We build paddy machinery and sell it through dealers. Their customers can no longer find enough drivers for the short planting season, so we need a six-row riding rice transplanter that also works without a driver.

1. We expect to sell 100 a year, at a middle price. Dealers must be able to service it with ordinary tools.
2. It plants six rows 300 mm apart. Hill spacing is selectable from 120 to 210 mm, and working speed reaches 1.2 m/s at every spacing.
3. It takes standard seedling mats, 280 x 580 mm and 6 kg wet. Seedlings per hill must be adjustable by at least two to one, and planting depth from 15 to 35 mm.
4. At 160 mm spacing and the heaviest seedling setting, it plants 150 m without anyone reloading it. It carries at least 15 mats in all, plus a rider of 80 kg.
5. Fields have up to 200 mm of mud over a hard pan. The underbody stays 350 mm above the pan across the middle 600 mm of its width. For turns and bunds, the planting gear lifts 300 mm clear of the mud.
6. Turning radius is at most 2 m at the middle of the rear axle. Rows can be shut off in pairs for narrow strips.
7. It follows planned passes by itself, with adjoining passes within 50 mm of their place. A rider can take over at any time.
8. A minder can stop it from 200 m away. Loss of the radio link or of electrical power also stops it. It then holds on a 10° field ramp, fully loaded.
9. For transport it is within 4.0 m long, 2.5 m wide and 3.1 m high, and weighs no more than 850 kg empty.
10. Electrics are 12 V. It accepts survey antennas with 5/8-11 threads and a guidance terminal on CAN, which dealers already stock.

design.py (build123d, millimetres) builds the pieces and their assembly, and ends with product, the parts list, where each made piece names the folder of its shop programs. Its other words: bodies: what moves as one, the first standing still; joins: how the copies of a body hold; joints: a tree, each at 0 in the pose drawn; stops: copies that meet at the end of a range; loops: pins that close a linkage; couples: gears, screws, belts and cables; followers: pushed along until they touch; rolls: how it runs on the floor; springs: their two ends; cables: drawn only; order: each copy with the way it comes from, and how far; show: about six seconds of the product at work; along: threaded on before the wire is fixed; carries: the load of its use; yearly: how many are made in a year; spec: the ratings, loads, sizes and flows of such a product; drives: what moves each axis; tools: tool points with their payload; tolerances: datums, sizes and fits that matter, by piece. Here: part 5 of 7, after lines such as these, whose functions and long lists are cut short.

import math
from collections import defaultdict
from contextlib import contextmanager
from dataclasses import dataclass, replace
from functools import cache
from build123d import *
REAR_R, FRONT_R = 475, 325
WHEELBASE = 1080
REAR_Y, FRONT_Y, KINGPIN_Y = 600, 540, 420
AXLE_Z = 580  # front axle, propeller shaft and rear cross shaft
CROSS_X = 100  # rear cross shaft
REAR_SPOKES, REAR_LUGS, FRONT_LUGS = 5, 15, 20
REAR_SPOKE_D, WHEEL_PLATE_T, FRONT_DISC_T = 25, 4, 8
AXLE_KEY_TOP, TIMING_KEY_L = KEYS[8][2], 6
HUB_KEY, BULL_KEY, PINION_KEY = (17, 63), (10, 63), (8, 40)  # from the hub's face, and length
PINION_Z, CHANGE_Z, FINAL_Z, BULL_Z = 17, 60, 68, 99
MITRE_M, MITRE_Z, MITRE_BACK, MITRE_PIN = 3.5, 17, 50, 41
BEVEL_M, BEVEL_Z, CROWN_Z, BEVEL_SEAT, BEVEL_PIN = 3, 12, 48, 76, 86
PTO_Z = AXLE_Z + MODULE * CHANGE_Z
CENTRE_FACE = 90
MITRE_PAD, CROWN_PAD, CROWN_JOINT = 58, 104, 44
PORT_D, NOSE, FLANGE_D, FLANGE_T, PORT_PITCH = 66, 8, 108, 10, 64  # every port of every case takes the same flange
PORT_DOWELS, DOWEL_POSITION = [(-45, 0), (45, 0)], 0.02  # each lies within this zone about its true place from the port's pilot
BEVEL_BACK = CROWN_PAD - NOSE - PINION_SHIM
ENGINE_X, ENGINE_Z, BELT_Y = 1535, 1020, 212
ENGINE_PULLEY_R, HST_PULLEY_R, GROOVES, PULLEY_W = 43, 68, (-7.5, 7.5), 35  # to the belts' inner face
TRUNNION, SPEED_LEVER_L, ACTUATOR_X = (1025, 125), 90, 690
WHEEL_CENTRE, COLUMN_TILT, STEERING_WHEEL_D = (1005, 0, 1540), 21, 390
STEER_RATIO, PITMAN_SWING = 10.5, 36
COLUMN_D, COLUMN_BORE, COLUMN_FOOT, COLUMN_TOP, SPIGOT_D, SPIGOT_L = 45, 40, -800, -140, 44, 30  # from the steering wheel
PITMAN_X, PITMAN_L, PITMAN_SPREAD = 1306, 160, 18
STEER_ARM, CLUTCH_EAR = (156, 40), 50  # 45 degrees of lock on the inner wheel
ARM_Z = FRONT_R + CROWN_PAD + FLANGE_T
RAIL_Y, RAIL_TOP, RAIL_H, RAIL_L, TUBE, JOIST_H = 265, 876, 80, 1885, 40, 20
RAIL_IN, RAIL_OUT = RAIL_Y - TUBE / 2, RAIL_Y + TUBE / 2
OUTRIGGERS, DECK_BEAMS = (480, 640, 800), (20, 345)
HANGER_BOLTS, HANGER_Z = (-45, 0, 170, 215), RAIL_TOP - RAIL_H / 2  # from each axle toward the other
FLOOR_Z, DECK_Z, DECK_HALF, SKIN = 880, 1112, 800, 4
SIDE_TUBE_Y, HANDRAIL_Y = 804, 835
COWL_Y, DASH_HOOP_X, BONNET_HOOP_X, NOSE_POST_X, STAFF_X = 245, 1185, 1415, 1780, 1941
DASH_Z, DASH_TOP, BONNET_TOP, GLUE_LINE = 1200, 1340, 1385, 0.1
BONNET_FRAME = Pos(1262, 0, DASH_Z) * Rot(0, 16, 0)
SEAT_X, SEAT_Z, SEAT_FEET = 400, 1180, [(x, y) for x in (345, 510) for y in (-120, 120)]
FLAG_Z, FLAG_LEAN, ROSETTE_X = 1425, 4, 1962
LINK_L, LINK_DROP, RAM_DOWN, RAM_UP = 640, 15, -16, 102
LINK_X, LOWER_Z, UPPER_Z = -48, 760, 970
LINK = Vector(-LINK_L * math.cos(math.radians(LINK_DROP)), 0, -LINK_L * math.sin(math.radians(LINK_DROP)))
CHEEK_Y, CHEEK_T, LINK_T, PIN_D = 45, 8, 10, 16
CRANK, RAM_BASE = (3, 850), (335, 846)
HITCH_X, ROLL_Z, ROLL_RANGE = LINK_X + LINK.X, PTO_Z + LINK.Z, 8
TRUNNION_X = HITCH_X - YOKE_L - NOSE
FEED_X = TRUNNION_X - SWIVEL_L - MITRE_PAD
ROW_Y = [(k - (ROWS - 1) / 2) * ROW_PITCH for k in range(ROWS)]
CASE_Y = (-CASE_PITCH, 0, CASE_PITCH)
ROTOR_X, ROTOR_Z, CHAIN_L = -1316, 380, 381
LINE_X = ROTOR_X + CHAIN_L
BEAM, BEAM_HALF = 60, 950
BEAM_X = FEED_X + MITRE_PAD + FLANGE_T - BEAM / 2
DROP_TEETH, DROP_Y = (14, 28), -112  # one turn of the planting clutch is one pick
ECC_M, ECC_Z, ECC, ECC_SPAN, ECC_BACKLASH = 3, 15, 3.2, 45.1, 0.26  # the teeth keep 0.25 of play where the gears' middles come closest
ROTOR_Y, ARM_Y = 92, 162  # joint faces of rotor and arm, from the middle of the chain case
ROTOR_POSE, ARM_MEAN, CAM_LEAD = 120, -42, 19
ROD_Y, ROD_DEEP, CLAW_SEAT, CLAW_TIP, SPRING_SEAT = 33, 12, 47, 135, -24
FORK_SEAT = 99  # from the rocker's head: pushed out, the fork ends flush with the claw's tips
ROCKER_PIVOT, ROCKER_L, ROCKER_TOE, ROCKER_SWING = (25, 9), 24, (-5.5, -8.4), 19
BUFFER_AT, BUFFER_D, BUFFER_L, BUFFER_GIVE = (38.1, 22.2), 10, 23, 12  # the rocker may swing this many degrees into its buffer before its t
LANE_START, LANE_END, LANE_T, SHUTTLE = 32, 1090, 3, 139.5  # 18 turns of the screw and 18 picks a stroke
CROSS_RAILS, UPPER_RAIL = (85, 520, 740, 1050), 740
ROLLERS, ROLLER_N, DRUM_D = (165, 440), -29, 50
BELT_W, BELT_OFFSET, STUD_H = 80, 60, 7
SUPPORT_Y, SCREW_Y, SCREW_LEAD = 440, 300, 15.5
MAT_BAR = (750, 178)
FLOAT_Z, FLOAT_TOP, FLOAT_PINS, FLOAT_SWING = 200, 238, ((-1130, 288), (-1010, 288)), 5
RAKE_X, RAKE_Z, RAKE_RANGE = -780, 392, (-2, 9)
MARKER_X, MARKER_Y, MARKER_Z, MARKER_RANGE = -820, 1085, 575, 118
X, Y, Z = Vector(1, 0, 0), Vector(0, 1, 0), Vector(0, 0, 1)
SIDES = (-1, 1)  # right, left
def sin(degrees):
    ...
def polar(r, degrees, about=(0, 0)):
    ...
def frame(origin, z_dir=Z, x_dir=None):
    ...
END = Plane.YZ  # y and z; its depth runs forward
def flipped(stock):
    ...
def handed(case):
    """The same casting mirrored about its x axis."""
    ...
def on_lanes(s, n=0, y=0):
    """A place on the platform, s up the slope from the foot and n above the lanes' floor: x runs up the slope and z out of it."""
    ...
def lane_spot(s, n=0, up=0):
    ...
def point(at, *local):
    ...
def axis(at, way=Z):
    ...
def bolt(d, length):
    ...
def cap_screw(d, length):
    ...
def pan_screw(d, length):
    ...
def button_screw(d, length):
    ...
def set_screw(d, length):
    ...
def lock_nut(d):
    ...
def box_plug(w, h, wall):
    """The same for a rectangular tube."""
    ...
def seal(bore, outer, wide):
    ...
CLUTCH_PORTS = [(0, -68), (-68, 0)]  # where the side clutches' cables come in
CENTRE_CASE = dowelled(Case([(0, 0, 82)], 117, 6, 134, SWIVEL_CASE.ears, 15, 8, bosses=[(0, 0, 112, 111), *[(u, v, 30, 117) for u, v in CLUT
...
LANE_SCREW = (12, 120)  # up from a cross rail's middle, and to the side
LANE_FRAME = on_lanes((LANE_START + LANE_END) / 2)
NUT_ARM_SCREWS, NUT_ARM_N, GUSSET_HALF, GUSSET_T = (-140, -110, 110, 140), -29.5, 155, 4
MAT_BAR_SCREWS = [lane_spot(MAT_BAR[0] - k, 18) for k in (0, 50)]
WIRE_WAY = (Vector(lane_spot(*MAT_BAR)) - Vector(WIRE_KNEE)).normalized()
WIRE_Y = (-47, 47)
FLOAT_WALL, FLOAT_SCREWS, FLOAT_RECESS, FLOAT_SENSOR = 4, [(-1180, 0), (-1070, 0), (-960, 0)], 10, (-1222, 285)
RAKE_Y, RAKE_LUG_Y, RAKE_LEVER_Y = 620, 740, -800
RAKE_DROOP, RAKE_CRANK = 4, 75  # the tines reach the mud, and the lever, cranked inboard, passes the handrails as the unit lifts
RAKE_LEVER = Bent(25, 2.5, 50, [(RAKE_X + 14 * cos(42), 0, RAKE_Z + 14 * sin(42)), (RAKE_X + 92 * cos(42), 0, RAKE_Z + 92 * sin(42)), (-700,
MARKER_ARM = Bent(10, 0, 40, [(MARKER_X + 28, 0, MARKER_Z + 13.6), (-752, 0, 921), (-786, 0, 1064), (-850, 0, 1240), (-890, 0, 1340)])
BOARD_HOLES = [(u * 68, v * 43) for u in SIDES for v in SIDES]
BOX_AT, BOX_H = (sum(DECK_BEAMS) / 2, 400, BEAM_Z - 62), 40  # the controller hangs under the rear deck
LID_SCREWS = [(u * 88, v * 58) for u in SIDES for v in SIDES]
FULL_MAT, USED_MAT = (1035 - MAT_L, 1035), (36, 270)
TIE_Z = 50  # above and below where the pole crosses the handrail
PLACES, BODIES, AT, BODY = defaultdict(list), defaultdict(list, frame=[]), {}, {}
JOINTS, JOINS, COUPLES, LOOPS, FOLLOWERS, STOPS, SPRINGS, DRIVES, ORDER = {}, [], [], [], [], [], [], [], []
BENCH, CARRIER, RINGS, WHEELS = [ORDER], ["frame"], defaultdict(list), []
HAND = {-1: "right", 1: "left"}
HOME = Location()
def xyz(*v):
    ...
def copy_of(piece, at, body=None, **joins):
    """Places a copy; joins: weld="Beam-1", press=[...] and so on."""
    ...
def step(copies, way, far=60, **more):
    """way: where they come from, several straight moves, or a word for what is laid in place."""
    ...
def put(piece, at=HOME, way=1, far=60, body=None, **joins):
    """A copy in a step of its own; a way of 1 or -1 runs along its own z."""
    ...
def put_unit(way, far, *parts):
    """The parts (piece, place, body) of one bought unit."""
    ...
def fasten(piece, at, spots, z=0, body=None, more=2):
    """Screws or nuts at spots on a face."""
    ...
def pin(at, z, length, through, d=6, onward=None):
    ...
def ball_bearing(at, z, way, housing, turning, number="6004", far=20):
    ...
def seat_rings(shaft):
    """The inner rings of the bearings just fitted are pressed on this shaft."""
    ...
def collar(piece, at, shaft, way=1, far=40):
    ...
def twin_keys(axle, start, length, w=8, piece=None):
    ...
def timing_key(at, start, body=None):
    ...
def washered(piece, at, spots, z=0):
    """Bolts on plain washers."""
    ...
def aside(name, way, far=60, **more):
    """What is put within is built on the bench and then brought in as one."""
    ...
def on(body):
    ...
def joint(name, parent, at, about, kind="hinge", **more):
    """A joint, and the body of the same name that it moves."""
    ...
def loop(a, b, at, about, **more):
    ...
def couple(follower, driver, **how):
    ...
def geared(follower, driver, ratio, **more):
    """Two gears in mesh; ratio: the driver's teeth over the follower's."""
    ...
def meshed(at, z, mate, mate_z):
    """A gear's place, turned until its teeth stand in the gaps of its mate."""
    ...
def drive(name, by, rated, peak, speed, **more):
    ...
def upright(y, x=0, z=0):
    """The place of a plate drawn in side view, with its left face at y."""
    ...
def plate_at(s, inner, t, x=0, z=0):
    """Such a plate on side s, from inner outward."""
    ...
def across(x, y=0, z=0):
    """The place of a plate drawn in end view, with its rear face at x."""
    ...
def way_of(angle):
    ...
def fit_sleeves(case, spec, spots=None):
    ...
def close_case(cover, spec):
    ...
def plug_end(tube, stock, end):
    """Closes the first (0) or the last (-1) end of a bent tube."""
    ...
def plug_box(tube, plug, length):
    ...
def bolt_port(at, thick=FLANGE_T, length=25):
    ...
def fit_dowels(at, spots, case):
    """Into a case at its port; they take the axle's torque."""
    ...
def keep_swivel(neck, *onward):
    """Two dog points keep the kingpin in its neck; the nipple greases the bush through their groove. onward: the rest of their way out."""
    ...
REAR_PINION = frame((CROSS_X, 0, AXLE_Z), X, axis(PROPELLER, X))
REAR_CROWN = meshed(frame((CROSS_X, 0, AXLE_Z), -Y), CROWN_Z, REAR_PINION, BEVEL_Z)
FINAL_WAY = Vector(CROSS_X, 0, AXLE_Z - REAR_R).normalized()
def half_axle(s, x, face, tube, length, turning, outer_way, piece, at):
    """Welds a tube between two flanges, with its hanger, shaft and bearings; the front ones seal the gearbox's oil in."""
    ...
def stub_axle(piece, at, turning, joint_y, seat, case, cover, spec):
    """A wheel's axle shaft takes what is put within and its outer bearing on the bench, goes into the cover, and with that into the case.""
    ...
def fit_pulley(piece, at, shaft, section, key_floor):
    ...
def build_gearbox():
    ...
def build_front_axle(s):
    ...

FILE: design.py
def build_rear_axle():
    cross, axles = joint("cross shaft", "frame", REAR_CROWN.position, Y), {}
    case = put("Centre case", frame((CROSS_X, -CROWN_JOINT, AXLE_Z), Y))
    with aside("side clutches", -Y, 140), on(cross):
        pack = put("Side clutch pack", frame(REAR_CROWN.position, Y, axis(REAR_CROWN, X)))
        crown = put("Crown wheel", REAR_CROWN, far=80)
        pin(REAR_CROWN, 40, 50, [crown, pack], 10)
    fit_sleeves(case, CENTRE_CASE)
    step([copy_of("Cable adjuster", AT[case] * Pos(u, v, CENTRE_CASE.top)) for u, v in CLUTCH_PORTS], Y, 15)
    close_case(put("Centre cover", upright(-CROWN_JOINT, CROSS_X, AXLE_Z)), CENTRE_COVER)
    port = frame((CROSS_X + CROWN_PAD, 0, AXLE_Z), X)
    with aside("rear pinion", X, 70):
        housing = put("Pinion quill", port)
        with on("propeller shaft"):
            with aside("pinion shaft", X, 130):
                shaft = put("Pinion shaft", REAR_PINION)
                ball_bearing(port, 35, 1, housing, "propeller shaft", "32005", 65)
            ball_bearing(port, -NOSE, -1, housing, "propeller shaft", "32005", 40)
            seat_rings(shaft)
            put("Pinion shim", REAR_PINION * Pos(0, 0, BEVEL_BACK), -1, 30)
            pinion = put("Bevel pinion", REAR_PINION, -1, 30)
            pin(REAR_PINION, BEVEL_PIN, 35, [pinion, shaft], 8)
        put(seal(*PINION_SEAL), port * Pos(0, 0, PINION_QUILL_L - PINION_SEAL[2]), far=45, press=housing)
    bolt_port(port)
    coupling = put("Shaft coupling", REAR_PINION * Pos(0, 0, COUPLING_X - CROSS_X), body="propeller shaft")
    pin(AT[coupling], -22, 32, [coupling, shaft])
    geared(pinion, crown, CROWN_Z / BEVEL_Z, unit=True)
    for s in SIDES:
        at, wheel = frame(REAR_CROWN.position, s * Y, axis(REAR_CROWN, X)), joint("travel" if s > 0 else "right rear wheel", "frame", (0, s * REAR_Y, REAR_R), Y)
        axles[s] = axle = meshed(frame((0, 0, REAR_R), s * Y), BULL_Z, at, PINION_Z)
        with aside(f"{HAND[s]} rear half axle", s * Y, 60):
            inner, outer, half = half_axle(s, CROSS_X, CENTRE_FACE, "Rear axle tube", REAR_TUBE_L, cross, FINAL_WAY, "Rear half shaft", at)
            with on(cross):
                twin_keys(at, 53, 28, 6)
                twin_keys(at, FINAL_Y + NOSE + PINION_KEY[0], PINION_KEY[1], 6)
                small = put("Rear pinion", at * Pos(0, 0, FINAL_Y + NOSE), far=70)
            with aside(f"{HAND[s]} final drive", s * Y, 95):
                final = put("Final case", frame((0, s * FINAL_JOINT, REAR_R), -s * Y, FINAL_WAY))
                fit_dowels(outer, PORT_DOWELS, final)
                with stub_axle("Rear axle shaft", axle, wheel, FINAL_JOINT, REAR_SEAT, final, "Final cover", FINAL_COVER):
                    twin_keys(axle, BULL_Y + BULL_KEY[0], BULL_KEY[1])
                    bull = put("Bull gear", axle * Pos(0, 0, BULL_Y), far=240)
                    ball_bearing(AT[final], 36, 1, final, wheel, "6206")
            seat_rings(half)
            bolt_port(outer)
        bolt_port(inner)
        if s > 0:
            geared(small, bull, BULL_Z / PINION_Z)
        else:
            geared(bull, small, PINION_Z / BULL_Z)
    return coupling, axles


def fit_wheel(axle, wheel, rear):
    s, seat = round(axis(axle).Y), REAR_SEAT if rear else FRONT_SEAT
    middle = frame(point(axle, 0, 0, REAR_Y if rear else FRONT_Y), s * Y, Z)
    with on(wheel):
        twin_keys(axle, seat + HUB_KEY[0], HUB_KEY[1])
        with aside(wheel + " on its hub", s * Y, 170):
            hub = put("Wheel hub", axle * Pos(0, 0, seat))
            if rear:
                web = put("Rear wheel plate", middle * Pos(0, 0, REAR_SPOKE_D / 2), weld=hub)
                spokes = [copy_of("Rear spoke", middle * Rot(0, 0, 360 * k / REAR_SPOKES) * Rot(0, 90, 0), weld=[web, hub]) for k in range(REAR_SPOKES)]
                step(spokes, -s * Y)
                put("Rear wheel plate", middle * Pos(0, 0, -REAR_SPOKE_D / 2 - WHEEL_PLATE_T), -1, weld=[hub, *spokes])
            else:
                spokes = [put("Front wheel disc", middle * Pos(0, 0, -FRONT_DISC_T / 2), weld=hub)]
                put("Front hub plate", middle * Pos(0, 0, FRONT_DISC_T / 2), weld=[hub, *spokes])
            end = "Rear" if rear else "Front"
            rim = put(f"{end} rim", middle, -1, weld=spokes)
            tyre = put(f"{end} tyre", frame(middle.position, -Y, X), "poured", overmould=rim)  # pressed and cured on the rim
        if rear:
            put("Axle sleeve", axle * Pos(0, 0, seat + HUB_L), far=80)
        cap = put("Axle washer", axle * Pos(0, 0, seat + HUB_L + REAR_STUB * rear), far=10)
        fasten(bolt(12, 25), AT[cap], [(0, 0)], 5)
    WHEELS.append([wheel, tyre])


def build_drive_train():
    with aside("drive train", -Z, 420):
        propeller, hub = build_gearbox()
        front = {s: build_front_axle(s) for s in SIDES}
        with aside("rear axle", -X, 50):
            coupling, rear = build_rear_axle()
        pin(AT[coupling], 22, 32, [coupling, propeller])
    for s in SIDES:
        spots = [(x, HANGER_Z) for x in HANGER_X]
        fasten(bolt(10, 65), frame((0, 0, 0), -s * Y, X), [(x, s * z) for x, z in spots[:4]], -RAIL_IN, more=50)
        fasten(bolt(10, 65), frame((0, 0, 0), -s * Y, X), [(x, s * z) for x, z in spots[4:]], -RAIL_IN)
        fasten(lock_nut(10), frame((0, 0, 0), s * Y, X), [(x, -s * z) for x, z in spots], RAIL_OUT + 8)
    return hub, front, rear


def flange_unit(at, turning, way, far):
    put_unit(way, far, ("Flange unit housing", at), ("Flange unit ring", at, turning))
    fasten(bolt(10, 25), at, [(-45, 0), (45, 0)], 11)


def build_engine_and_steering():
    lever_pin = Vector(TRUNNION[0], TRUNNION[1] + SPEED_LEVER_L, PTO_Z + 86)
    base = lever_pin - ACTUATOR_L * X
    joint("actuator swing", "frame", base, Z)
    joint("speed", "actuator swing", base, X, "slide", range=[-38, 38])
    drive("speed", put_unit([11.5 * Z, -10 * Y, 300 * X, 200 * Z], 0, ("Actuator body", Pos(base + 8.15 * Z), "actuator swing"), ("Actuator rod", Pos(base + 8.15 * Z), "speed")), 200, 300, 40, brake=True)  # held by its self-locking screw
    for spot, body in ((base, "frame"), (lever_pin, "speed lever")):
        put("Shoulder screw", Pos(spot), far=32, body=body)
        put("Jam nut", frame(spot - 6 * Z, -Z), far=10, body=body)
    loop("speed", "speed lever", lever_pin, Z)

    joint("steering", "frame", WHEEL_CENTRE, axis(COLUMN), range=[-STEER_RATIO * PITMAN_SWING, STEER_RATIO * PITMAN_SWING])
    joint("pitman arm", "frame", (PITMAN_X, 0, ARM_Z), Z)
    pivot = Pos(PITMAN_X, 0, 0)
    with aside("steering gearbox", [-20 * X, -420 * Z]):
        _, worm, sector = put_unit(Z, 60, ("Steering gearbox case", HOME), ("Steering gearbox input", COLUMN, "steering"), ("Steering gearbox output", pivot, "pitman arm"))
        with on("pitman arm"):
            with aside("pitman arm", -Z, 40):
                arm = put("Pitman arm", pivot * Pos(0, 0, ARM_Z))
                hub = put("Pitman hub", pivot * Pos(0, 0, ARM_Z + 10), weld=arm)
            pin(AT[hub], 13, 50, [hub, sector], 10)
    fasten(bolt(10, 25), across(STEER_FOOT_X), STEER_FOOT, 8)
    couple(sector, worm, ratio=-1 / STEER_RATIO, unit=True)
    for s in SIDES:
        inner, outer = Vector(PITMAN_X - PITMAN_L, s * PITMAN_SPREAD, ARM_Z), Vector(WHEELBASE + STEER_ARM[0], s * (KINGPIN_Y + STEER_ARM[1]), ARM_Z)
        rod, way = joint(f"{HAND[s]} tie rod", "pitman arm", inner, Z), (outer - inner).normalized()
        with aside(rod, -Z, 80), on(rod):
            tube = put("Tie rod", frame(inner - 8.15 * Z, way))
            for eye, shank in ((inner, way), (outer, -way)):
                put("Rod end", frame(eye - 8.15 * Z, Z, shank), -shank, 35, weld=tube)
        put("Shoulder screw", frame(inner, -Z), body="pitman arm")
        put("Shoulder screw", frame(outer, -Z), body=f"{HAND[s]} knuckle")
        loop(rod, f"{HAND[s]} knuckle", outer, Z)

    joint("engine", "frame", (ENGINE_X, BELT_Y, ENGINE_Z), Y)
    with aside("engine", [10 * Z, 150 * X, 400 * Z]):
        block_, crank = put_unit(Z, 60, ("Engine block", Pos(ENGINE_X, 0, ENGINE_Z)), ("Crankshaft", frame((ENGINE_X, 0, ENGINE_Z), Y), "engine"))
        driver = fit_pulley("Engine pulley", frame((ENGINE_X, BELT_Y, ENGINE_Z), Y), crank, (8, 7), 8.5)
    washered(bolt(10, 25), frame((ENGINE_X, 0, RAIL_TOP), -Z), [(x, -y) for x, y in ENGINE_FEET])
    belts = step([copy_of("Drive belt", Pos(0, BELT_Y + y, 0)) for y in GROOVES], "wound")
    couple("Hst pulley-1", driver, belt=belts[0])
    drive("engine", (block_, crank), 37, 44, 21600)
    put("Muffler", HOME, [-25 * Y, -260 * Z])
    fasten(bolt(8, 20), frame((0, -RAIL_OUT, 0), Y), [(x, -z) for x, z in MUFFLER_BOLTS])
    put("Oil reservoir", HOME, -Z, 260)
    fasten(bolt(8, 20), frame((0, RAIL_OUT, 0), -Y), MUFFLER_BOLTS)
    put("Return filter", Pos(FILTER), -Z, 300)
    fasten(bolt(8, 20), frame((FILTER[0], -RAIL_OUT, FILTER[2]), Y), [(u, -v) for u, v in FILTER_BOLTS])
    return worm


# ---------------------------------------------------------------- lift


def clipped_pin(piece, at, span, body=None):
    put(piece, at, far=span + 8 + 140 * (at.position.X < HITCH_X + 1), body=body)
    put("Pin clip", at * Pos(0, 0, -span - 1.325), -axis(at, X), 25, body)


def long_pin(x, z, y=0, body=None):
    span = 2 * (CHEEK_Y + CHEEK_T) + 0.2
    clipped_pin("Long pin", upright(y - span / 2, x, z), span, body)


def short_pins(x, z, body=None):
    for s in SIDES:
        clipped_pin("Short pin", frame((x, s * (CHEEK_Y + CHEEK_T + LINK_T + 1.2), z), s * Y), CHEEK_T + LINK_T + 1.4, body)


def tilt_sensor(at, plate):
    spots = [(0, v) for v in SENSOR_HOLES]
    put("Tilt sensor", at, far=10)
    fasten(button_screw(5, 16), at, spots, 4)
    fasten(lock_nut(5), at * Pos(0, 0, -plate) * Rot(180, 0, 0), spots)

def build_lift(clutch_hub):
    lower_pin, upper_pin, cross = Vector(LINK_X, 0, LOWER_Z), Vector(LINK_X, 0, UPPER_Z), Vector(LINK_X, 0, PTO_Z)
    crank, base, back = Vector(CRANK[0], 0, CRANK[1]), Vector(RAM_BASE[0], 0, RAM_BASE[1]), LINK.normalized()
    joint("lower link", "frame", lower_pin, Y)
    joint("upper link", "frame", upper_pin, Y)
    joint("hitch", "lower link", lower_pin + LINK, Y)
    joint("ram swing", "frame", base, Y)
    joint("lift", "ram swing", base, (crank - base).normalized(), "slide", range=[RAM_DOWN, RAM_UP])
    loop("lift", "upper link", crank, Y)
    loop("upper link", "hitch", upper_pin + LINK, Y)

    joint("planting", "frame", cross, X)
    flange_unit(frame((PTO_PLATE_X, 0, PTO_Z), -X), "planting", -X, 130)
    shaft = put("Take off shaft", frame((LINK_X + 26, 0, PTO_Z), X, Z), -X, 850, "planting")
    pin(AT[clutch_hub], 56, 32, [clutch_hub, shaft], onward=-100 * X)
    tube_at, trunnions = frame(cross, back, Y), back.cross(Y)
    joint("front cross", "planting", cross, Y)
    joint("cardan tube", "front cross", cross, trunnions)
    joint("unit input", "hitch", cross + LINK, X)
    joint("rear cross", "unit input", cross + LINK, Y)
    for s in SIDES:
        loop("cardan tube", "rear cross", cross + LINK + trunnions * 20 * s, trunnions)
    front_yoke, *_, rear_yoke = put_unit(-X, 120, ("Cardan yoke", frame(cross, X, Z), "planting"), ("Cardan cross", tube_at, "front cross"), ("Cardan tube", tube_at, "cardan tube"),
                                         ("Cardan cross", tube_at * Pos(0, 0, LINK_L), "rear cross"), ("Cardan yoke", frame(cross + LINK, -X, Z), "unit input"))
    pin(AT[front_yoke], 42, 32, [front_yoke, shaft])

    with aside("upper link", -X, 480), on("upper link"):
        web = put("Upper link web", frame(upper_pin + back * 140, back))
        plates = [put("Upper link", plate_at(s, CHEEK_Y - 1 - LINK_T, LINK_T, LINK_X, UPPER_Z), s * Y, weld=web) for s in SIDES]
        for plate in plates:
            for u, v in ((0, 0), (LINK.X, LINK.Z)):
                put("Link bush", AT[plate] * Pos(u, v, 0), far=12, press=plate)
        ram_at = frame(base, Y, crank - base)
        drive("lift", put_unit(X, 60, ("Ram barrel", ram_at, "ram swing"), ("Ram rod", ram_at, "lift")), 23500, 31000, 40, brake=True)  # held by the lock valve, lowered by its weight
        put("Crank pin", frame(crank, Y), far=95, press=plates)
    long_pin(LINK_X, UPPER_Z)
    long_pin(*RAM_BASE)
    with aside("lower link", -X, 80), on("lower link"):
        tie = put("Lower link tie", frame(lower_pin + back * LINK_L / 2 + back.cross(-Y) * 25, back.cross(-Y), -back))
        for s in SIDES:
            link = put("Lower link", plate_at(s, CHEEK_Y + CHEEK_T + 1, LINK_T, LINK_X, LOWER_Z) * Rot(0, 0, LINK_DROP), s * Y, weld=tie)
            for u in (0, -LINK_L):
                put("Link bush", AT[link] * Pos(u, 0, 0), far=12, press=link)
        tilt_sensor(AT[tie] * Pos(TIE_SENSOR_X, 0, 5), 5)
    short_pins(LINK_X, LOWER_Z)
    valve = put("Lift valve", frame((sum(x for x, _ in VALVE_BOLTS) / 2, CHEEK_Y + CHEEK_T, VALVE_BOLTS[0][1]), Y), far=50)
    fasten(cap_screw(6, 50), AT[valve], [(-35, 0), (35, 0)], 40)
    return rear_yoke


# ---------------------------------------------------------------- planting unit

ROLL_AT = Vector(TRUNNION_X, 0, ROLL_Z)
UNIT_INPUT = frame((FEED_X, 0, ROLL_Z), X, Z)
FEED = meshed(frame((FEED_X, 0, ROLL_Z), -Y), MITRE_Z, UNIT_INPUT, MITRE_Z)
FEED_SHAFT = frame(FEED.position, Y, axis(FEED, X))


def build_unit_frame():
    beam = put("Beam", frame((BEAM_X, -BEAM_HALF, ROTOR_Z), Y))
    plate = put("Roll plate", across(BEAM_X + BEAM / 2 - 4, 0, ROLL_Z) * Pos(0, 0, 4), weld=beam)
    stops = [put("Roll stop", AT[plate] * Pos(*polar(STOP_R, s * STOP_SWING - 90), 0), 1, 20, weld=plate) for s in SIDES]
    step([copy_of("Roll gusset", plate_at(s, GUSSET_Y, 6, BEAM_X + BEAM / 2, ROTOR_Z + BEAM / 2), weld=[beam, plate]) for s in SIDES], -X)
    brackets, guards = {}, {}
    for y in CASE_Y:
        brackets[y] = [put("Case bracket", Pos(0, y, 0) * plate_at(s, CHEEK_Y, CHEEK_T), -X, weld=beam) for s in SIDES]
        put("Rail seat", on_lanes(SEAT_S, SEAT_N - SEAT_T, y), weld=brackets[y])
    put("Screw bracket foot", upright(SCREW_END), Z, weld=beam)
    put("Drop case lug", upright(DROP_Y + DROP_CASE.top + 6), Z, weld=beam)
    for s in SIDES:
        support = put("Support", Pos(0, s * SUPPORT_Y, 0), weld=beam)
        put("Support cap", Pos(0, s * SUPPORT_Y, 0) * LANE_UP, weld=support)
        lug = put("Spring lug", across(TRUNNION_X, s * SPRING_POST[0], SPRING_POST[1]), -s * Y, weld=support)
        put("Spring post", frame(AT[lug].position, -X), far=15, weld=lug)
        guards[s] = put(f"{HAND[s].capitalize()} guard", HOME, X, weld=beam)
        put("Rake lug", plate_at(s, RAKE_LUG_Y, 6, RAKE_X, RAKE_Z), X, weld=beam)
        put("Marker plate", frame((MARKER_X + 6 * (s < 0), 0, 0), s * X, s * Y), Z, weld=beam)
    plug_box(beam, box_plug(BEAM, BEAM, 3), 2 * BEAM_HALF)
    plug_end(guards[1], GUARD, -1)
    plug_end(guards[-1], flipped(GUARD), -1)
    return stops, brackets


def build_feed_gearbox():
    """The roll trunnion, with the unit's input shaft through it, and the mitre gears behind it."""
    feed = joint("feed shaft", "levelling", FEED.position, Y)
    neck_at, trunnion = frame(point(UNIT_INPUT, 0, 0, MITRE_PAD), X, -Z), frame(ROLL_AT, -X)
    with aside("feed gearbox", [-90 * X, 18 * Z, -35 * X, 300 * Z]):
        neck = put("Roll neck", neck_at)
        put("Swivel bush", neck_at, far=70, press=neck)
        ball_bearing(neck_at, -NOSE, -1, neck, "unit input")
        with on("unit input"):
            shaft = put("Unit input shaft", UNIT_INPUT, far=170)
            mitre = put("Spiral mitre gear", UNIT_INPUT, -1, 40)
            pin(UNIT_INPUT, MITRE_PIN, 32, [mitre, shaft])
        with aside("feed case", -X, 50):
            case = put("Feed case", frame((FEED_X, -MITRE_PAD, ROLL_Z), Y))
            ball_bearing(AT[case], 100, 1, case, feed)
            with aside("feed shaft", -Y, 150), on(feed):
                stub = put("Feed shaft", FEED_SHAFT)
                mate = put("Spiral mitre gear", FEED, far=90)
                pin(FEED, MITRE_PIN, 32, [mate, stub])
            with aside("feed case flange", -Y, 60):
                flange = put("Bearing flange", upright(-MITRE_PAD, FEED_X, ROLL_Z))
                ball_bearing(AT[flange], -NOSE, -1, flange, feed)
            bolt_port(AT[flange])
            seat_rings(stub)
            with on(feed):
                sleeve = put("Feed sleeve", FEED_SHAFT * Pos(0, 0, SLEEVE_Y), far=30)
                pin(AT[sleeve], -13, 32, [sleeve, stub])
    bolt_port(neck_at, FLANGE_T + 10, 35)
    geared(mate, mitre, 1, unit=True)
    return shaft, trunnion, neck, stub, sleeve


def build_planting_arm(name, rotor, at, s, angle, planet_shaft, sleeve):
    """One claw with its push rod, on the planet shaft at at."""
    hand, aim = HAND[s].capitalize(), way_of(arm_angle(angle))
    face = point(at, 0, 0, ARM_Y - ROTOR_Y)
    inside = lambda deep: frame(face - s * deep * Y, -Y, aim)
    up, middle = axis(inside(0), Y), inside(ROD_DEEP)
    along_rod = lambda x, x_dir=s * Y: frame(point(middle, x, ROD_Y, 0), aim, x_dir)
    rocker_at = inside(ROD_DEEP - 2.6) * Pos(*ROCKER_PIVOT, 0) * Rot(0, 0, ROCKER_SWING)
    rocker_body = joint(f"{name} rocker", name, rocker_at.position, -Y, range=[-2 * ROCKER_SWING, 0])
    rod_body = joint(f"{name} push rod", name, along_rod(ROD_AT).position, aim, "slide", range=[0, 2 * ROCKER_L * sin(ROCKER_SWING)])
    with aside(name + " case", s * Y, 65):
        case = put(f"{hand} arm case", frame(face, -s * Y, aim))
        put(seal(22, 30, 5), AT[case] * Pos(0, 0, ARM_CASE.top - 5), far=8, press=case)
        buffer = put("Rocker buffer", frame(point(inside(0), *BUFFER_AT, 0), -s * Y), -1, 30, press=case)
        spring = put("Push spring", along_rod(SPRING_SEAT), far=110)
        put("Rod bush", along_rod(52), far=35, press=case)
        with aside(rod_body, aim, 90), on(rod_body):
            rod = put("Push rod", along_rod(ROD_AT))
            put("Push fork", along_rod(ROD_AT + FORK_SEAT, up.cross(aim)), far=10, weld=rod)
        claw = put("Claw", frame(point(middle, 0, CLAW_SEAT, 0), up, aim), far=10)
        fasten(cap_screw(5, 8), AT[claw], [(x, 0) for x in CLAW_SCREWS], 2)
    timing_key(AT[sleeve], CAM_Z - 3.5, rotor)
    cam = put("Push cam", frame(point(at, 0, 0, CAM_Z), -Y, way_of(angle)), s * Y, 40, rotor, press=sleeve)
    rocker = put("Rocker", rocker_at, s * Y, 20, rocker_body)
    put("Rocker pin", frame(rocker_at.position + s * 2.7 * Y, s * Y), far=25, press=case)
    lid = put(f"{hand} arm lid", frame(face, s * Y, aim), far=25)
    close_case(lid, handed(ARM_LID) if s > 0 else ARM_LID)
    pin(at, ARM_Y - ROTOR_Y + 13, 28, [lid, planet_shaft], 5)
    FOLLOWERS.extend([{"joint": rocker_body, "between": [rocker, cam], "toward": -1}, {"joint": rod_body, "between": [rod, rocker], "toward": 1}])
    STOPS.append({"joint": rocker_body, "at": -2 * ROCKER_SWING, "between": [rocker, buffer]})
    SPRINGS.append({"copy": spring, "from": [name, xyz(along_rod(SPRING_SEAT).position)], "to": [rod_body, xyz(along_rod(ROD_AT - 9).position)]})


def build_rotor(row, rotor, y, s, half, shaft):
    """A rotary case: a fixed sun, two idlers and two planets, all eccentric, so that each claw describes its bean-shaped path."""
    centre, aim = Vector(ROTOR_X, y + s * ROTOR_Y, ROTOR_Z), way_of(ROTOR_POSE)
    sun_at = frame((ROTOR_X, y, ROTOR_Z), s * Y, -X)
    sun_sleeve = put("Sun sleeve", sun_at, far=100)
    for k in SIDES:
        put("Dog screw", frame(point(sun_at, 0, 0, SUN_SCREW_Z) + k * 29.985 * Z, k * Z), far=22)
    with aside(f"row {row} rotor case", s * Y, 65), on(rotor):
        case = put("Rotor case", frame(centre, -s * Y, aim))
        put(seal(22, 30, 5), AT[case] * Pos(0, 0, 21), far=8, press=case)
        for k in SIDES:
            put("Planet bush", AT[case] * Pos(2 * k * ECC_SPAN, 0, 0), -1, 20, press=case)
            put("Idler pin", AT[case] * Pos(k * ECC_SPAN, 0, 0), -1, 20)
        fit_sleeves(case, ROTOR_CASE)
    timing_key(sun_at, ROTOR_Y - TIMING_KEY_L / 2)
    sun = put("Eccentric gear", frame(centre, s * Y, -X), far=40, press=sun_sleeve)
    planets = []
    for k, angle in enumerate((ROTOR_POSE, ROTOR_POSE + 180), 1):
        spots, turns = [centre + way_of(angle) * ECC_SPAN * n for n in (1, 2)], gear_turns(angle)
        idler_body, arm = joint(f"row {row} idler {k}", rotor, spots[0], Y), joint(f"row {row} arm {k}", rotor, spots[1], Y)
        idler = put("Eccentric gear", frame(spots[0], s * Y, way_of(angle + turns[0])), far=25, body=idler_body)
        with aside(arm + " shaft", s * Y, 25), on(arm):
            at = frame(spots[1], s * Y, way_of(angle + turns[1]))
            planet_shaft = put("Planet shaft", at)
            timing_key(at, -TIMING_KEY_L / 2)
            planet = put("Eccentric gear", at, -1, 25, press=planet_shaft)
        FOLLOWERS.extend([{"joint": idler_body, "between": [idler, sun], "pushed": True}, {"joint": arm, "between": [planet, idler], "pushed": True}])
        planets.append((arm, at, angle, planet_shaft))
    with on(rotor):
        with aside(f"row {row} rotor cover", s * Y, 95):
            cover = put("Rotor cover", frame(centre, s * Y, aim))
            sleeves = [put("Cam sleeve", frame(at.position, s * Y, way_of(angle)), far=30, press=cover) for _, at, angle, _ in planets]
            for sleeve in sleeves:
                pin(AT[sleeve] * Pos(13.2, 0, 0), SLEEVE_PIN_Z, 10, [cover, sleeve], 4)
        close_case(cover, ROTOR_COVER)
        pin(AT[cover] * Rot(0, 0, 90), 21, 32, [cover, shaft])
    for (arm, at, angle, planet_shaft), sleeve in zip(planets, sleeves):
        with on(arm):
            build_planting_arm(arm, rotor, at, s, angle, planet_shaft, sleeve)


def build_chain_case(n, y):
    """One of the three chain cases, with the rotors of its two rows."""
    rotor = joint(f"rotor shaft {n}", "levelling", (ROTOR_X, y, ROTOR_Z), Y)
    rotor_at, line_at = frame((ROTOR_X, y, ROTOR_Z), Y, way_of(ROTOR_POSE)), frame((LINE_X, y, ROTOR_Z), -Y if y < 0 else Y)
    halves = {}

    def half_case(s):
        halves[s] = put("Chain case", frame((ROTOR_X, y, ROTOR_Z), s * Y))
        ball_bearing(AT[halves[s]], 12, -1, halves[s], rotor, far=30)
        ball_bearing(AT[halves[s]] * Pos(CHAIN_L, 0, 0), 12, -1, halves[s], "line shaft", far=30)
    half_case(-1)
    wheels, shafts = [], []
    for piece, at, body in (("Rotor shaft", rotor_at, rotor), ("Outer line shaft" if y else "Centre line shaft", line_at, "line shaft")):
        with aside(f"{piece.lower()} {n}", Y, 400), on(body):
            shafts.append(put(piece, at))
            wheels.append(put("Case sprocket", at, far=200))
            pin(at, 7.5, 32, [wheels[-1], shafts[-1]])
    tensioner = put("Case tensioner", upright(y, ROTOR_X, ROTOR_Z), Y, 30)
    couple(*wheels, belt=put("Case chain", upright(y, ROTOR_X, ROTOR_Z), "wound", clamp=tensioner))
    fit_sleeves(halves[-1], CHAIN_CASE)
    with aside(f"chain case {n}, left half", Y, 400):
        half_case(1)
    for shaft in shafts:
        seat_rings(shaft)
    for s in SIDES:
        close_case(halves[s], CHAIN_CASE)
        put("Sealing cap" if s * y > 0 else seal(20, 28, 7), AT[halves[s]] * Pos(CHAIN_L, 0, CHEEK_Y - 7), far=400, press=halves[s])  # last: the press reaches the bearings through its bore
        build_rotor(2 * n - (s < 0), rotor, y, s, halves[s], shafts[0])
    return shafts[1]


def build_drop_case(feed_shaft, line_shaft):
    """The duplex chain from the feed gearbox down to the line shaft, sealed in grease."""
    at, wheels = frame((LINE_X, DROP_Y, ROTOR_Z), Y, DROP_WAY), []
    with aside("drop case", -Y, 110):
        case = put("Drop case", at)
        step([copy_of(seal(20, 28, 7), at * Pos(u, 0, DROP_CASE.top - 7), press=case) for u in (0, DROP_L)], Y, 10)
    fasten(cap_screw(6, 20), frame((0, DROP_Y + DROP_CASE.top + 6, 0), Y), [(x, -z) for x, z in DROP_SPOTS])
    for piece, shaft in (("Line sprocket", line_shaft), ("Feed sprocket", feed_shaft)):
        wheels.append(put(piece, AT[shaft] * Pos(0, 0, DROP_Y) * Rot(180, 0, 0), far=90, body=BODY[shaft]))
        pin(AT[wheels[-1]], 11, 32, [wheels[-1], shaft])
    tensioner = put("Drop tensioner", at, -1, 30)
    couple(*wheels, belt=put("Drop chain", upright(DROP_Y), "wound", clamp=tensioner))
    with aside("drop cover", -Y, 75):
        cover = put("Drop cover", at * Rot(180, 0, 0))
        put(seal(20, 28, 7), AT[cover] * Pos(0, 0, DROP_COVER.top - 7), far=10, press=cover)
    close_case(cover, DROP_COVER)


def build_planting_drive(feed_shaft):
    line, shafts = joint("line shaft", "levelling", (LINE_X, 0, ROTOR_Z), Y), {}
    for n in (2, 1, 3):
        y = CASE_Y[n - 1]
        with aside(f"chain case {n}", -Z, 220):
            shafts[y] = build_chain_case(n, y)
        for s in SIDES:
            fasten(bolt(8, 20), frame((0, y, ROTOR_Z), s * Y), [(x, 0) for x, _ in BRACKET_BOLTS], CHEEK_Y + CHEEK_T)
        if y:
            at = frame((LINE_X, math.copysign(LINE_STUB - 30, y), ROTOR_Z), y * Y)
            clutch = put("Row clutch", at, -axis(at, Y), 60, line)
            for z, shaft in ((15, shafts[0]), (ROW_CLUTCH_L - 15, shafts[y])):
                pin(at * Rot(0, 0, 180), z, 32, [clutch, shaft])
        else:
            build_drop_case(feed_shaft, shafts[0])


def roller_at(k, y, way=Y):
    x, z = lane_spot(ROLLERS[k], ROLLER_N)
    return frame((x, y, z), way)


def side_plate(s):
    with aside(f"{HAND[s]} side plate", s * Y, 30):
        plate = put("Side plate", plate_at(s, PLATFORM_HALF, 8))
        for k in (0, 1):
            put("Roller bush", roller_at(k, s * PLATFORM_HALF, s * Y), -1, 12, press=plate)
        step([copy_of("Thread insert", frame((x, s * (PLATFORM_HALF + 8), z), s * Y), press=plate) for x, z in MAT_BAR_SCREWS], s * Y, 10)
    fasten(pan_screw(6, 25), frame((0, s * (PLATFORM_HALF + 8), 0), s * Y), [(x, -s * z) for x, z in (lane_spot(at, C_RAIL_PORT[1]) for at in CROSS_RAILS)])


def build_belt_feed():
    """Two rollers with twelve belts, the lever that steps them, and the reversing screw that shuttles the platform."""
    low, high = (joint(name, "shuttle", roller_at(k, 0).position, -Y) for k, name in enumerate(("feed roller", "idle roller")))
    lever_body = joint("feed lever", "shuttle", roller_at(0, SCREW_Y).position, -Y, range=[0, FEED_RANGE])
    shaft, drums, brackets = put("Roller shaft", roller_at(0, 0), body=low), {}, []

    def thread_on(k, roller, places, way):
        """Drums and brackets go onto a roller's shaft, from the middle outward."""
        for y in places:
            far = PLATFORM_HALF + 120 - way * y
            if y in ROW_Y:
                drums[k, y] = put("Feed drum", roller_at(k, y), way, far, BODY[roller])
                pin(roller_at(k, y), 0, 35, [drums[k, y], roller], 5)
                continue
            seat = roller_at(k, y, -Y if k else Y)
            keeper, keeper_first = seat * Pos(0, 0, -16.5), way * axis(seat).Y > 0  # a collar keeps the bush in its bracket
            if keeper_first:
                collar("Shaft collar", keeper, roller, 1, far + 20)
            with aside(f"roller bracket {len(brackets) + 1}", way * Y, far), on("shuttle"):
                brackets.append(put("Roller bracket", on_lanes(CROSS_RAILS[k], 0, y) * Rot(0, 0, 180 * k)))
                put("Roller bush", seat, -1, 12, press=brackets[-1])
            if not keeper_first:
                collar("Shaft collar", keeper, roller, -1, far)
    stations = sorted([*ROW_Y, *CASE_Y])
    thread_on(0, shaft, [y for y in stations[::-1] if y < SCREW_Y], -1)
    with aside("reversing screw", Y, 700):
        screw, nut_ = put_unit(Y, 60, ("Reversing screw", FEED_SHAFT, "feed shaft"), ("Screw nut", frame((FEED_X, SCREW_Y, ROLL_Z), Y)))
        with aside("nut arm", -Y, 230):
            arm = put("Nut arm", upright(SCREW_Y))
            put("Nut arm foot", Pos(0, SCREW_Y, 0), X, weld=arm)
        fasten(bolt(6, 12), upright(SCREW_Y - 4, FEED_X, ROLL_Z), [(0, -27), (0, 27)])
        cams = []
        for y_cam, s in zip(CAM_Y, SIDES):
            at = frame((FEED_X, y_cam, ROLL_Z), -s * Y, axis(FEED, X))
            with aside(f"{HAND[s]} feed cam", s * Y, 70), on("feed shaft"):
                hub = put("Cam hub", at)
                cams.append(put("Feed cam", at * Rot(0, 0, 180), -1, weld=hub))
            pin(at, 10, 32, [hub, screw])
        lever_at = frame(roller_at(0, SCREW_Y + 2).position, Y, way_of(FEED_AIM))
        with aside("feed lever", Y, 80), on(lever_body):
            lever = put("Feed lever", lever_at)
            paddle = put("Feed paddle", lever_at * Pos(LEVER_TIP, 0, -2), far=70, press=lever)
            clutch = put("One way clutch", lever_at * Pos(0, 0, -1.8), far=24, press=lever)
    race = put("Clutch race", roller_at(0, SCREW_Y + 0.2), far=620, body=low, glue=shaft)
    collar("Shaft collar", roller_at(0, SCREW_Y + 20.4), shaft, far=620)
    thread_on(0, shaft, [y for y in stations if y > SCREW_Y], 1)
    with aside("idle roller", Z), on(high):
        idle = put("Roller shaft", roller_at(1, 0))
        thread_on(1, idle, [y for y in stations if y >= 0], 1)
        thread_on(1, idle, [y for y in stations[::-1] if y < 0], -1)
    chord = (roller_at(1, 0).position - roller_at(0, 0).position).normalized()
    belts = step([copy_of("Feed belt", frame(roller_at(0, y + s * BELT_OFFSET).position, chord.cross(Y), chord)) for y in ROW_Y for s in SIDES], "wound")
    for k, roller in enumerate((shaft, idle)):
        for s in SIDES:
            collar("Shaft collar", roller_at(k, s * (PLATFORM_HALF - 16.2), s * Y), roller)
    couple(nut_, screw, ratio=SCREW_LEAD / 360, unit=True)  # one stroke: at its end the crossed thread turns the nut back
    couple(race, clutch, friction=True)  # it grips on the lever's way up and runs free on its way down
    couple(drums[1, ROW_Y[0]], drums[0, ROW_Y[0]], belt=belts[0])
    FOLLOWERS.append({"joint": lever_body, "between": [paddle, *cams], "toward": -1})
    STOPS.extend({"joint": lever_body, "at": end, "between": [paddle, arm]} for end in (0, FEED_RANGE))
    return screw, brackets


def build_platform(feed_sleeve):
    joint("shuttle", "levelling", on_lanes(SEAT_S).position, Y, "slide", range=[-SHUTTLE, SHUTTLE])
    rail_at = on_lanes(SEAT_S)
    put("Guide rail", rail_at)
    clamps = [rail_at * Pos(GUIDE_CLAMP[0], y + GUIDE_CLAMP[1], SEAT_N) for y in CASE_Y]
    step([copy_of("Rail nut", at * Pos(0, 0, 6)) for at in clamps], axis(rail_at))
    step([copy_of("Rail knob", at * Pos(0, 0, -SEAT_T) * Rot(180, 0, 0)) for at in clamps], -axis(rail_at), 27)
    step([copy_of("Puck spacer", rail_at * Pos(0, y, SEAT_N)) for y in CASE_Y], axis(rail_at), 20)
    for s, ys in ((SEAT_S, CASE_Y), (UPPER_RAIL, (-SUPPORT_Y, SUPPORT_Y))):
        at = on_lanes(s, SEAT_N + 6)
        step([copy_of("Slide puck", at * Pos(0, y, 0)) for y in ys], axis(at), 20)
        fasten(cap_screw(8, 30), at, [(0, y) for y in ys], 9)
    lanes = {}

    def balance_lugs():
        for s in SIDES:
            with aside(f"{HAND[s]} balance lug", axis(on_lanes(CROSS_RAILS[1]), X), 30):
                lug = put("Balance lug", Pos(0, s * BALANCE_Y, 0))
                put("Spring post", frame((BALANCE_POST.X, s * BALANCE_Y, BALANCE_POST.Z), X), far=15, weld=lug)
            fasten(pan_screw(6, 16), on_lanes(CROSS_RAILS[1], 0, s * BALANCE_Y) * END.location, [(v, C_RAIL_PORT[1]) for v in BALANCE_SCREWS], 21 + BALANCE_T)

    def screw_lanes(k):
        fasten(pan_screw(5, 10), on_lanes(CROSS_RAILS[k]), [(LANE_SCREW[0], y + (-1) ** k * LANE_SCREW[1]) for y in ROW_Y])

    def screw_to_rail(piece, face, places):
        for v in places:
            put(piece, face * Pos(v, C_RAIL_PORT[1], 0), [axis(face) * (int(piece.rpartition("x")[2]) + 2), axis(face, -Y) * 70])
    with on("shuttle"):
        with aside("platform", Y, 2000):
            lanes[ROW_Y[0]] = put("Lane", Pos(0, ROW_Y[0], 0) * LANE_FRAME)
            for s, piece in zip(CROSS_RAILS[1:], ("Middle rail", "Slide rail", "Top rail")):
                put(piece, on_lanes(s), -1)
                if piece == "Middle rail":
                    balance_lugs()
            lanes.update(zip(ROW_Y[1:], step([copy_of("Lane", Pos(0, y, 0) * LANE_FRAME) for y in ROW_Y[1:]], axis(LANE_FRAME))))
            screw_lanes(1)
            screw_lanes(2)
            top = on_lanes(CROSS_RAILS[3])
            step([copy_of("Lane extension", top * Pos(0, y, 0)) for y in ROW_Y], axis(top))
            fasten(pan_screw(5, 16), top, [(LANE_SCREW[0], y + s * LANE_SCREW[1]) for y in ROW_Y for s in SIDES], 5)
            with aside("belt feed", -axis(on_lanes(CROSS_RAILS[1])), 80):
                screw, brackets = build_belt_feed()
            fasten(pan_screw(6, 16), on_lanes(CROSS_RAILS[1], 0, SCREW_Y) * END.location, [(v, NUT_ARM_N) for v in NUT_ARM_SCREWS], 21 + GUSSET_T)
            put("Slide rail", on_lanes(CROSS_RAILS[0]), -1)
            screw_lanes(0)
            for bracket in brackets:
                screw_to_rail(pan_screw(5, 10), AT[bracket] * END.offset(C_RAIL[1][0] + 3).location, BRACKET_SCREWS)
            side_plate(1)
        side_plate(-1)
        for piece, ends in (("Used mat", USED_MAT), ("Full mat", FULL_MAT)):
            for y in ROW_Y:
                put(piece, on_lanes(sum(ends) / 2, 0, y), rests=lanes[y])
        with aside("mat holder", axis(on_lanes(MAT_BAR[0])), 200):
            x, z = lane_spot(*MAT_BAR)
            wire_way = Vector(WIRE_WAY.X, 0, WIRE_WAY.Y)
            bar = put("Mat bar", frame((x, 0, z), Y, wire_way))
            for s in SIDES:
                put("Mat bar arm", plate_at(s, PLATFORM_HALF + 8, 4), s * Y, weld=bar)
            step([copy_of("Mat wire", Pos(0, y + v, 0), weld=bar) for y in ROW_Y for v in WIRE_Y], -wire_way, 20)
        for s in SIDES:
            fasten(bolt(6, 12), frame((0, s * (PLATFORM_HALF + 12), 0), s * Y), [(x, -s * z) for x, z in MAT_BAR_SCREWS])
    pin(AT[feed_sleeve], 13, 32, [feed_sleeve, screw])
    with aside("screw bearing", Y, 50):
        put("Screw bracket", upright(SCREW_END + UNIT_PLATE_T))
        flange_unit(frame((FEED_X, SCREW_END, ROLL_Z), -Y, Z), "feed shaft", -Y, 30)
    fasten(bolt(8, 20), frame((0, SCREW_END + UNIT_PLATE_T, 0), Y), [(x, -z) for x, z in SCREW_FOOT])


def build_floats(brackets):
    (x0, z0), (x1, z1) = FLOAT_PINS
    for n, y in enumerate(CASE_Y, 1):
        body = joint(f"float {n}", "levelling", (x0, y, z0), -Y, range=[0, FLOAT_SWING], holds_by="load")
        with aside(body, -Z, 80), on(body):
            put("Float", Pos(0, y, 0))
            put("Float shoe", Pos(0, y, 0))
            washered(bolt(8, 50), frame((0, y, FLOAT_Z + FLOAT_RECESS), -Z), FLOAT_SCREWS)
            fasten(lock_nut(8), Pos(0, y, FLOAT_TOP + 3), FLOAT_SCREWS)
            if y == 0:
                tilt_sensor(upright(CHEEK_Y - 3.5, *FLOAT_SENSOR), 3)
        long_pin(x0, z0, y)
        long_pin(x1, z1, y, body)
        STOPS.extend({"joint": body, "at": end, "between": [BODIES[body][-2], brackets[y][0]]} for end in (0, FLOAT_SWING))


def build_rakes():
    body, spot = "rakes", lambda y: frame((RAKE_X, y, RAKE_Z), -Y)
    gap = RAKE_LUG_Y + 6
    with on(body):
        step(rakes := [copy_of("Rake", plate_at(s, RAKE_Y, 4, RAKE_X, RAKE_Z) * Rot(0, 0, -RAKE_DROOP)) for s in SIDES], X)
        shaft = put("Rake shaft", frame((RAKE_X, 0, RAKE_Z), Y), -1, 1700, weld=rakes)
    friction = put("Friction washer", spot(-gap) * Pos(0, 48, 0))
    with on(body):
        quadrant = put("Rake quadrant", spot(-gap - 1.6), far=90, weld=shaft)
        plate = put("Rake lever plate", spot(RAKE_LEVER_Y + RAKE_LEVER.d / 2 + 6), far=40, weld=shaft)
        lever = put("Rake lever", Pos(0, RAKE_LEVER_Y, 0), -Y, weld=plate)
        a, b = map(Vector, RAKE_LEVER.path[-2:])
        put("Lever grip", frame(b + RAKE_LEVER_Y * Y, b - a), far=50, glue=lever)
    put("Friction washer", spot(-gap - 6.6) * Pos(0, 48, 0), far=10)
    clamp, = fasten(bolt(8, 25), spot(-gap - 8.2), [(0, 48)])
    fasten(lock_nut(8), frame((RAKE_X, -RAKE_LUG_Y, RAKE_Z + 48), Y), [(0, 0)])
    joint(body, "levelling", spot(0).position, -Y, range=list(RAKE_RANGE), holds_by=[friction, quadrant])
    STOPS.extend({"joint": body, "at": end, "between": [quadrant, clamp]} for end in RAKE_RANGE)


def build_marker(s):
    at = frame((MARKER_X, s * MARKER_Y, MARKER_Z), X, s * Y)
    body = joint(f"{HAND[s]} marker", "levelling", at.position, -s * X, range=[0, MARKER_RANGE])
    motor, shaft = put_unit(-X, 50, ("Marker motor", at), ("Marker motor shaft", at, body))
    fasten(bolt(6, 16), at, [(-70, -24), (-70, 24)], 6)
    with aside(body, X, 40), on(body):
        hub = put("Marker hub", at)
        arm = put("Marker arm", Pos(0, s * MARKER_Y, 0), weld=hub)
        a, b = map(Vector, MARKER_ARM.path[-2:])
        put("Marker blade", frame(b + s * (MARKER_Y + 5) * Y, s * Y, (b - a).cross(s * Y)), weld=arm)
    pin(at, 14, 28, [hub, shaft], 5)
    drive(body, (motor, shaft), 20, 30, 60, brake=True)  # held by its self-locking worm


def build_planting_unit(rear_yoke):
    joint("levelling", "hitch", ROLL_AT, X, range=[-ROLL_RANGE, ROLL_RANGE])
    with aside("planting unit", -X, 90), on("levelling"):
        stops, brackets = build_unit_frame()
        shaft, trunnion, neck, feed_shaft, feed_sleeve = build_feed_gearbox()
        build_planting_drive(feed_shaft)
        build_platform(feed_sleeve)
        build_floats(brackets)
        build_rakes()
        for s in SIDES:
            build_marker(s)
        with aside("hitch", X, 100), on("hitch"):
            plate = put("Hitch plate", across(TRUNNION_X, 0, ROLL_Z))
            for s in SIDES:
                put("Hitch cheek", plate_at(s, CHEEK_Y, CHEEK_T), X, weld=plate)
                put("Spring post", frame((TRUNNION_X, s * MAST_POSTS[1][0], MAST_POSTS[1][1]), -X), far=15, weld=plate)
            kingpin = put("Kingpin", trunnion, far=20)
            bolt_port(trunnion, length=20)
            put("Swivel seal", trunnion * Pos(0, 0, FLANGE_T), far=75, press=kingpin)
            ball_bearing(trunnion, -NOSE, -1, kingpin, "unit input")
            seat_rings(shaft)
        keep_swivel(neck, 300 * X)
        for s in SIDES:
            top, end = (Vector(p.X, s * p.Y, p.Z) for p in BALANCE_ENDS)
            spring = put("Balance spring", frame(top, end - top, (end - top).cross(X)), -Z, 30)
            SPRINGS.append({"copy": spring, "from": ["hitch", xyz(top)], "to": ["shuttle", xyz(end)]})
        for s in SIDES:
            top, low = (Vector(TRUNNION_X - 8, s * y, z) for y, z in (MAST_POSTS[1], SPRING_POST))
            spring = put("Roll spring", frame(top, low - top, X.cross(low - top)), -X, 20)
            SPRINGS.append({"copy": spring, "from": ["hitch", xyz(top)], "to": ["levelling", xyz(low)]})
    STOPS.extend({"joint": "levelling", "at": -s * ROLL_RANGE, "between": [stop, plate]} for s, stop in zip(SIDES, stops))
    pin(AT[rear_yoke], 42, 32, [rear_yoke, shaft])
    long_pin(HITCH_X, UPPER_Z + LINK.Z, body="hitch")
    short_pins(HITCH_X, LOWER_Z + LINK.Z, "hitch")

# ---------------------------------------------------------------- bodywork, racks and electrics


def build_electrics():
    at = Pos(BOX_AT)

    def bolt_down(spots):
        fasten(button_screw(5, 16), at, spots, 4)
        fasten(lock_nut(5), at * Pos(0, 0, -3) * Rot(180, 0, 0), [(u, -v) for u, v in spots])
    put("Controller box", at)
    bolt_down([(-104, 0), (104, 0)])
    put("Controller board", at * Pos(0, 0, 9), far=40)
    step([copy_of("Board screw", at * Pos(u, v, 10.6)) for u, v in BOARD_HOLES], Z, 10)
    put("Controller lid", at * Pos(0, 0, BOX_H))
    fasten(button_screw(4, 12), at, LID_SCREWS, BOX_H + 3)
    for piece, y in (("Inertial unit", 120), ("Fuse box", 205)):
        put(piece, at * Pos(0, y, 0), far=80)
        bolt_down([(-50, y), (50, y)])
    battery = put("Battery", Pos(BATTERY), [-(BATTERY_L + 2) * Y, -15 * X, -300 * Z])
    put("Terminal fuse", Pos(BATTERY) * Pos(*BATTERY_POST, BATTERY_H + 6), far=20, clamp=battery)
    put("Battery strap", Pos(BATTERY), "wound", tie=battery)


def build_bodywork(worm):
    for s in SIDES:
        put(f"{HAND[s].capitalize()} footboard", Pos(0, 0, FLOOR_Z - FOOTBOARD.high), [85 * Z, 600 * s * Y])
        fasten(pan_screw(6, 16), Pos(0, 0, FLOOR_Z), [(x, s * y) for x, y in FOOTBOARD_SCREWS])
    face, spots = frame((0, COWL_Y, 0), Y), [(BONNET_HOOP_X, -z) for z in GUARD_SCREWS]
    with aside("belt guard", [-4 * Y, 500 * X]):
        guard = put("Belt guard")
        step([copy_of("Clinch nut", face * Pos(u, v, -HOOP_BAR[0] - GUARD_T) * Rot(180, 0, 0), press=guard) for u, v in spots], -Y, 5)
    fasten(button_screw(5, 16), face, spots)
    under = frame((0, 0, FLOOR_Z - SKIN), -Z)
    put("Fuel tank", HOME, X, 200)
    fasten(bolt(6, 16), under, [(x, s * y) for x, y in TANK_BOLTS for s in SIDES])
    put("Rear deck", Pos(0, 0, DECK_Z - REAR_DECK.high))
    fasten(pan_screw(6, 16), Pos(0, 0, DECK_Z), [(x, s * DECK_SCREW_Y) for x in DECK_BEAMS for s in SIDES])
    put("Service hatch", Pos(0, 0, DECK_Z))
    fasten(pan_screw(6, 16), Pos(0, 0, DECK_Z + 4), HATCH_SCREWS)
    put("Seat box", Pos(0, 0, FLOOR_Z), far=260)
    for s in SIDES:
        put("Kick panel", Pos(0, s * sum(KICK_SCREW_Y) / 2, 0), Z, 250)
        fasten(pan_screw(6, 16), across(DECK_BEAMS[1] + TUBE / 2 + 1.5), [(s * y, BEAM_Z) for y in KICK_SCREW_Y])
    put("Seat bracket")
    fasten(pan_screw(6, 16), Pos(0, 0, DECK_Z + 3), SEAT_FEET)
    put("Seat")
    for x, y in SEAT_BOLTS:
        put(bolt(8, 20), frame((x, y, SEAT_Z - 3), -Z), [-22 * Z, math.copysign(250, x - SEAT_X) * X])

    shaft = put("Steering shaft", COLUMN, far=40, body="steering")
    pin(COLUMN, -750, 32, [worm, shaft])
    tube = put("Column tube", COLUMN, far=810)
    put(set_screw(8, 8), COLUMN_SCREW.location * Pos(0, 0, SPIGOT_D / 2 + 7.98), far=10)
    for s in SIDES:
        with aside(f"{HAND[s]} console", [10 * s * Y, 100 * Z + 300 * s * Y]):
            put(f"{HAND[s].capitalize()} console")
            for piece, at in zip(("Choke knob", "Hand throttle"), CONTROLS) if s < 0 else [("Spacing knob", SPACING_KNOB)]:
                put(piece, at, far=30)
                put(lock_nut(10), at * Pos(0, 0, -CONTROL_GRIP) * Rot(180, 0, 0), far=30)
        fasten(button_screw(5, 16), frame((DASH_HOOP_X, s * (COWL_Y + 3), 0), s * Y), [(0, -s * z) for z in CONSOLE_SCREWS])
    pivot = Vector(*PEDAL, FLOOR_Z + 24)
    base, lever = put_unit(Z, 30, ("Pedal base", Pos(*PEDAL, FLOOR_Z)), ("Pedal lever", Pos(*PEDAL, FLOOR_Z), "brake pedal"))
    joint("brake pedal", "frame", pivot, Y, range=[0, PEDAL_RANGE], holds_by=[base, lever])
    fasten(bolt(6, 12), under, [(PEDAL[0] + u, -PEDAL[1]) for u in (-38, 50)], more=110)
    with aside("dash", axis(COLUMN), 420):
        put("Dash", Pos(0, 0, DASH_Z))
        for piece, spot in (("Stop button", STOP_BUTTON), ("Key switch", KEY_SWITCH)):
            put(piece, Pos(*spot, DASH_TOP), far=50)
            put("Panel nut", Pos(*spot, DASH_TOP - DASH.wall), -1, 50)
        at = Pos(*DRIVE_LEVER, DASH_TOP)
        parts = put_unit(Z, 50, ("Drive lever base", at), ("Drive lever", at, "drive lever"))
        joint("drive lever", "frame", point(at, 0, 0, 22), Y, range=[-DRIVE_LEVER_RANGE, DRIVE_LEVER_RANGE], holds_by=parts)
        put("Panel nut", at * Pos(0, 0, -DASH.wall), -1, 50)
        for at in MODE_SWITCHES:
            put("Mode switch", at, far=40)
            put("Panel nut", at * Pos(0, 0, -DASH.wall - 0.95), -1, 35)
    fasten(button_screw(5, 16), Pos(DASH_HOOP_X, 0, DASH_TOP), [(0, s * COVER_SCREW_Y) for s in SIDES])
    stator, clamp, rotor = put_unit(axis(COLUMN), 180, ("Steering motor stator", COLUMN), ("Steering motor base", COLUMN), ("Steering motor rotor", COLUMN, "steering"))
    JOINS.append([clamp, tube, "clamp"])
    pin(COLUMN, -44, 32, [rotor, shaft])
    pin(COLUMN, -20, 32, [put("Steering wheel", COLUMN, far=40, body="steering"), shaft])
    drive("steering", (stator, rotor), 10, 16, 600)

    put("Nose cowl", HOME, X, 400)
    for s in SIDES:
        fasten(button_screw(5, 16), frame((NOSE_POST_X, s * (COWL_Y + 3), 0), s * Y), [(0, -s * z) for z in NOSE_SCREWS])
    with aside("bonnet", axis(BONNET_FRAME), 330):
        put("Hood", Pos(0, 0, BONNET_TOP + GLUE_LINE), glue=put("Bonnet", BONNET_FRAME))
    fasten(button_screw(5, 16), Pos(BONNET_HOOP_X, 0, BONNET_TOP), [(0, s * COVER_SCREW_Y) for s in SIDES])
    with aside("centre marker", Z, 40):
        staff = put("Centre marker")
        put("Rosette", frame((ROSETTE_X, 0, 935), X), -Z, 140, tie=staff)
        collar("Staff collar", frame((STAFF_X, 0, FLOOR_Z), Z, Y), staff, -1)
    collar("Staff collar", frame((STAFF_X, 0, RAIL_TOP - 28), Z, Y), staff, -1)


def build_handrails():
    rails = {}
    with aside("handrails", Z, 200):
        back = put("Back rail")
        for s in SIDES:
            rails[s] = put("Handrail", Pos(0, s * HANDRAIL_Y, 0), X, weld=back)
            for (x, z), end, bend in zip(SOCKETS, (0, -1), (1, -2)):
                way = Vector(HANDRAIL.path[bend]) - Vector(HANDRAIL.path[end])
                sleeve = put("Handrail sleeve", frame((x, s * HANDRAIL_Y, z), way, Y), -1, 85, weld=rails[s])
                put("Handrail spacer", frame((x, s * HANDRAIL_Y, z), s * Y), far=40, weld=sleeve)
        rod = put("Basket rod", frame((BACK_RAIL_X - 19, 0, BASKET_Z), Y), -X, weld=back)
        step([copy_of("Basket hook", Pos(0, s * y, 0), weld=rod) for y in BASKET_Y for s in SIDES], -X)
    for s, piece in zip(SIDES, ("White flag", "Red flag")):
        for x, z in SOCKETS:
            put(bolt(8, 50), frame((x, s * (HANDRAIL_Y + 17), z), s * Y), far=55)
        at = Pos(HANDRAIL.path[1][0], s * (HANDRAIL_Y - 22), FLAG_Z) * Rot(0, FLAG_LEAN, 0)
        pole = put("Flag pole", at, -s * Y, 30)
        for k, tie in zip(SIDES, ("Lower cable tie", "Upper cable tie")):
            put(tie, frame((at.position.X, s * HANDRAIL_Y, FLAG_Z + k * TIE_Z), -s * Z), "tied", tie=[pole, rails[s]])
        put(piece, at, far=620, tie=pole)
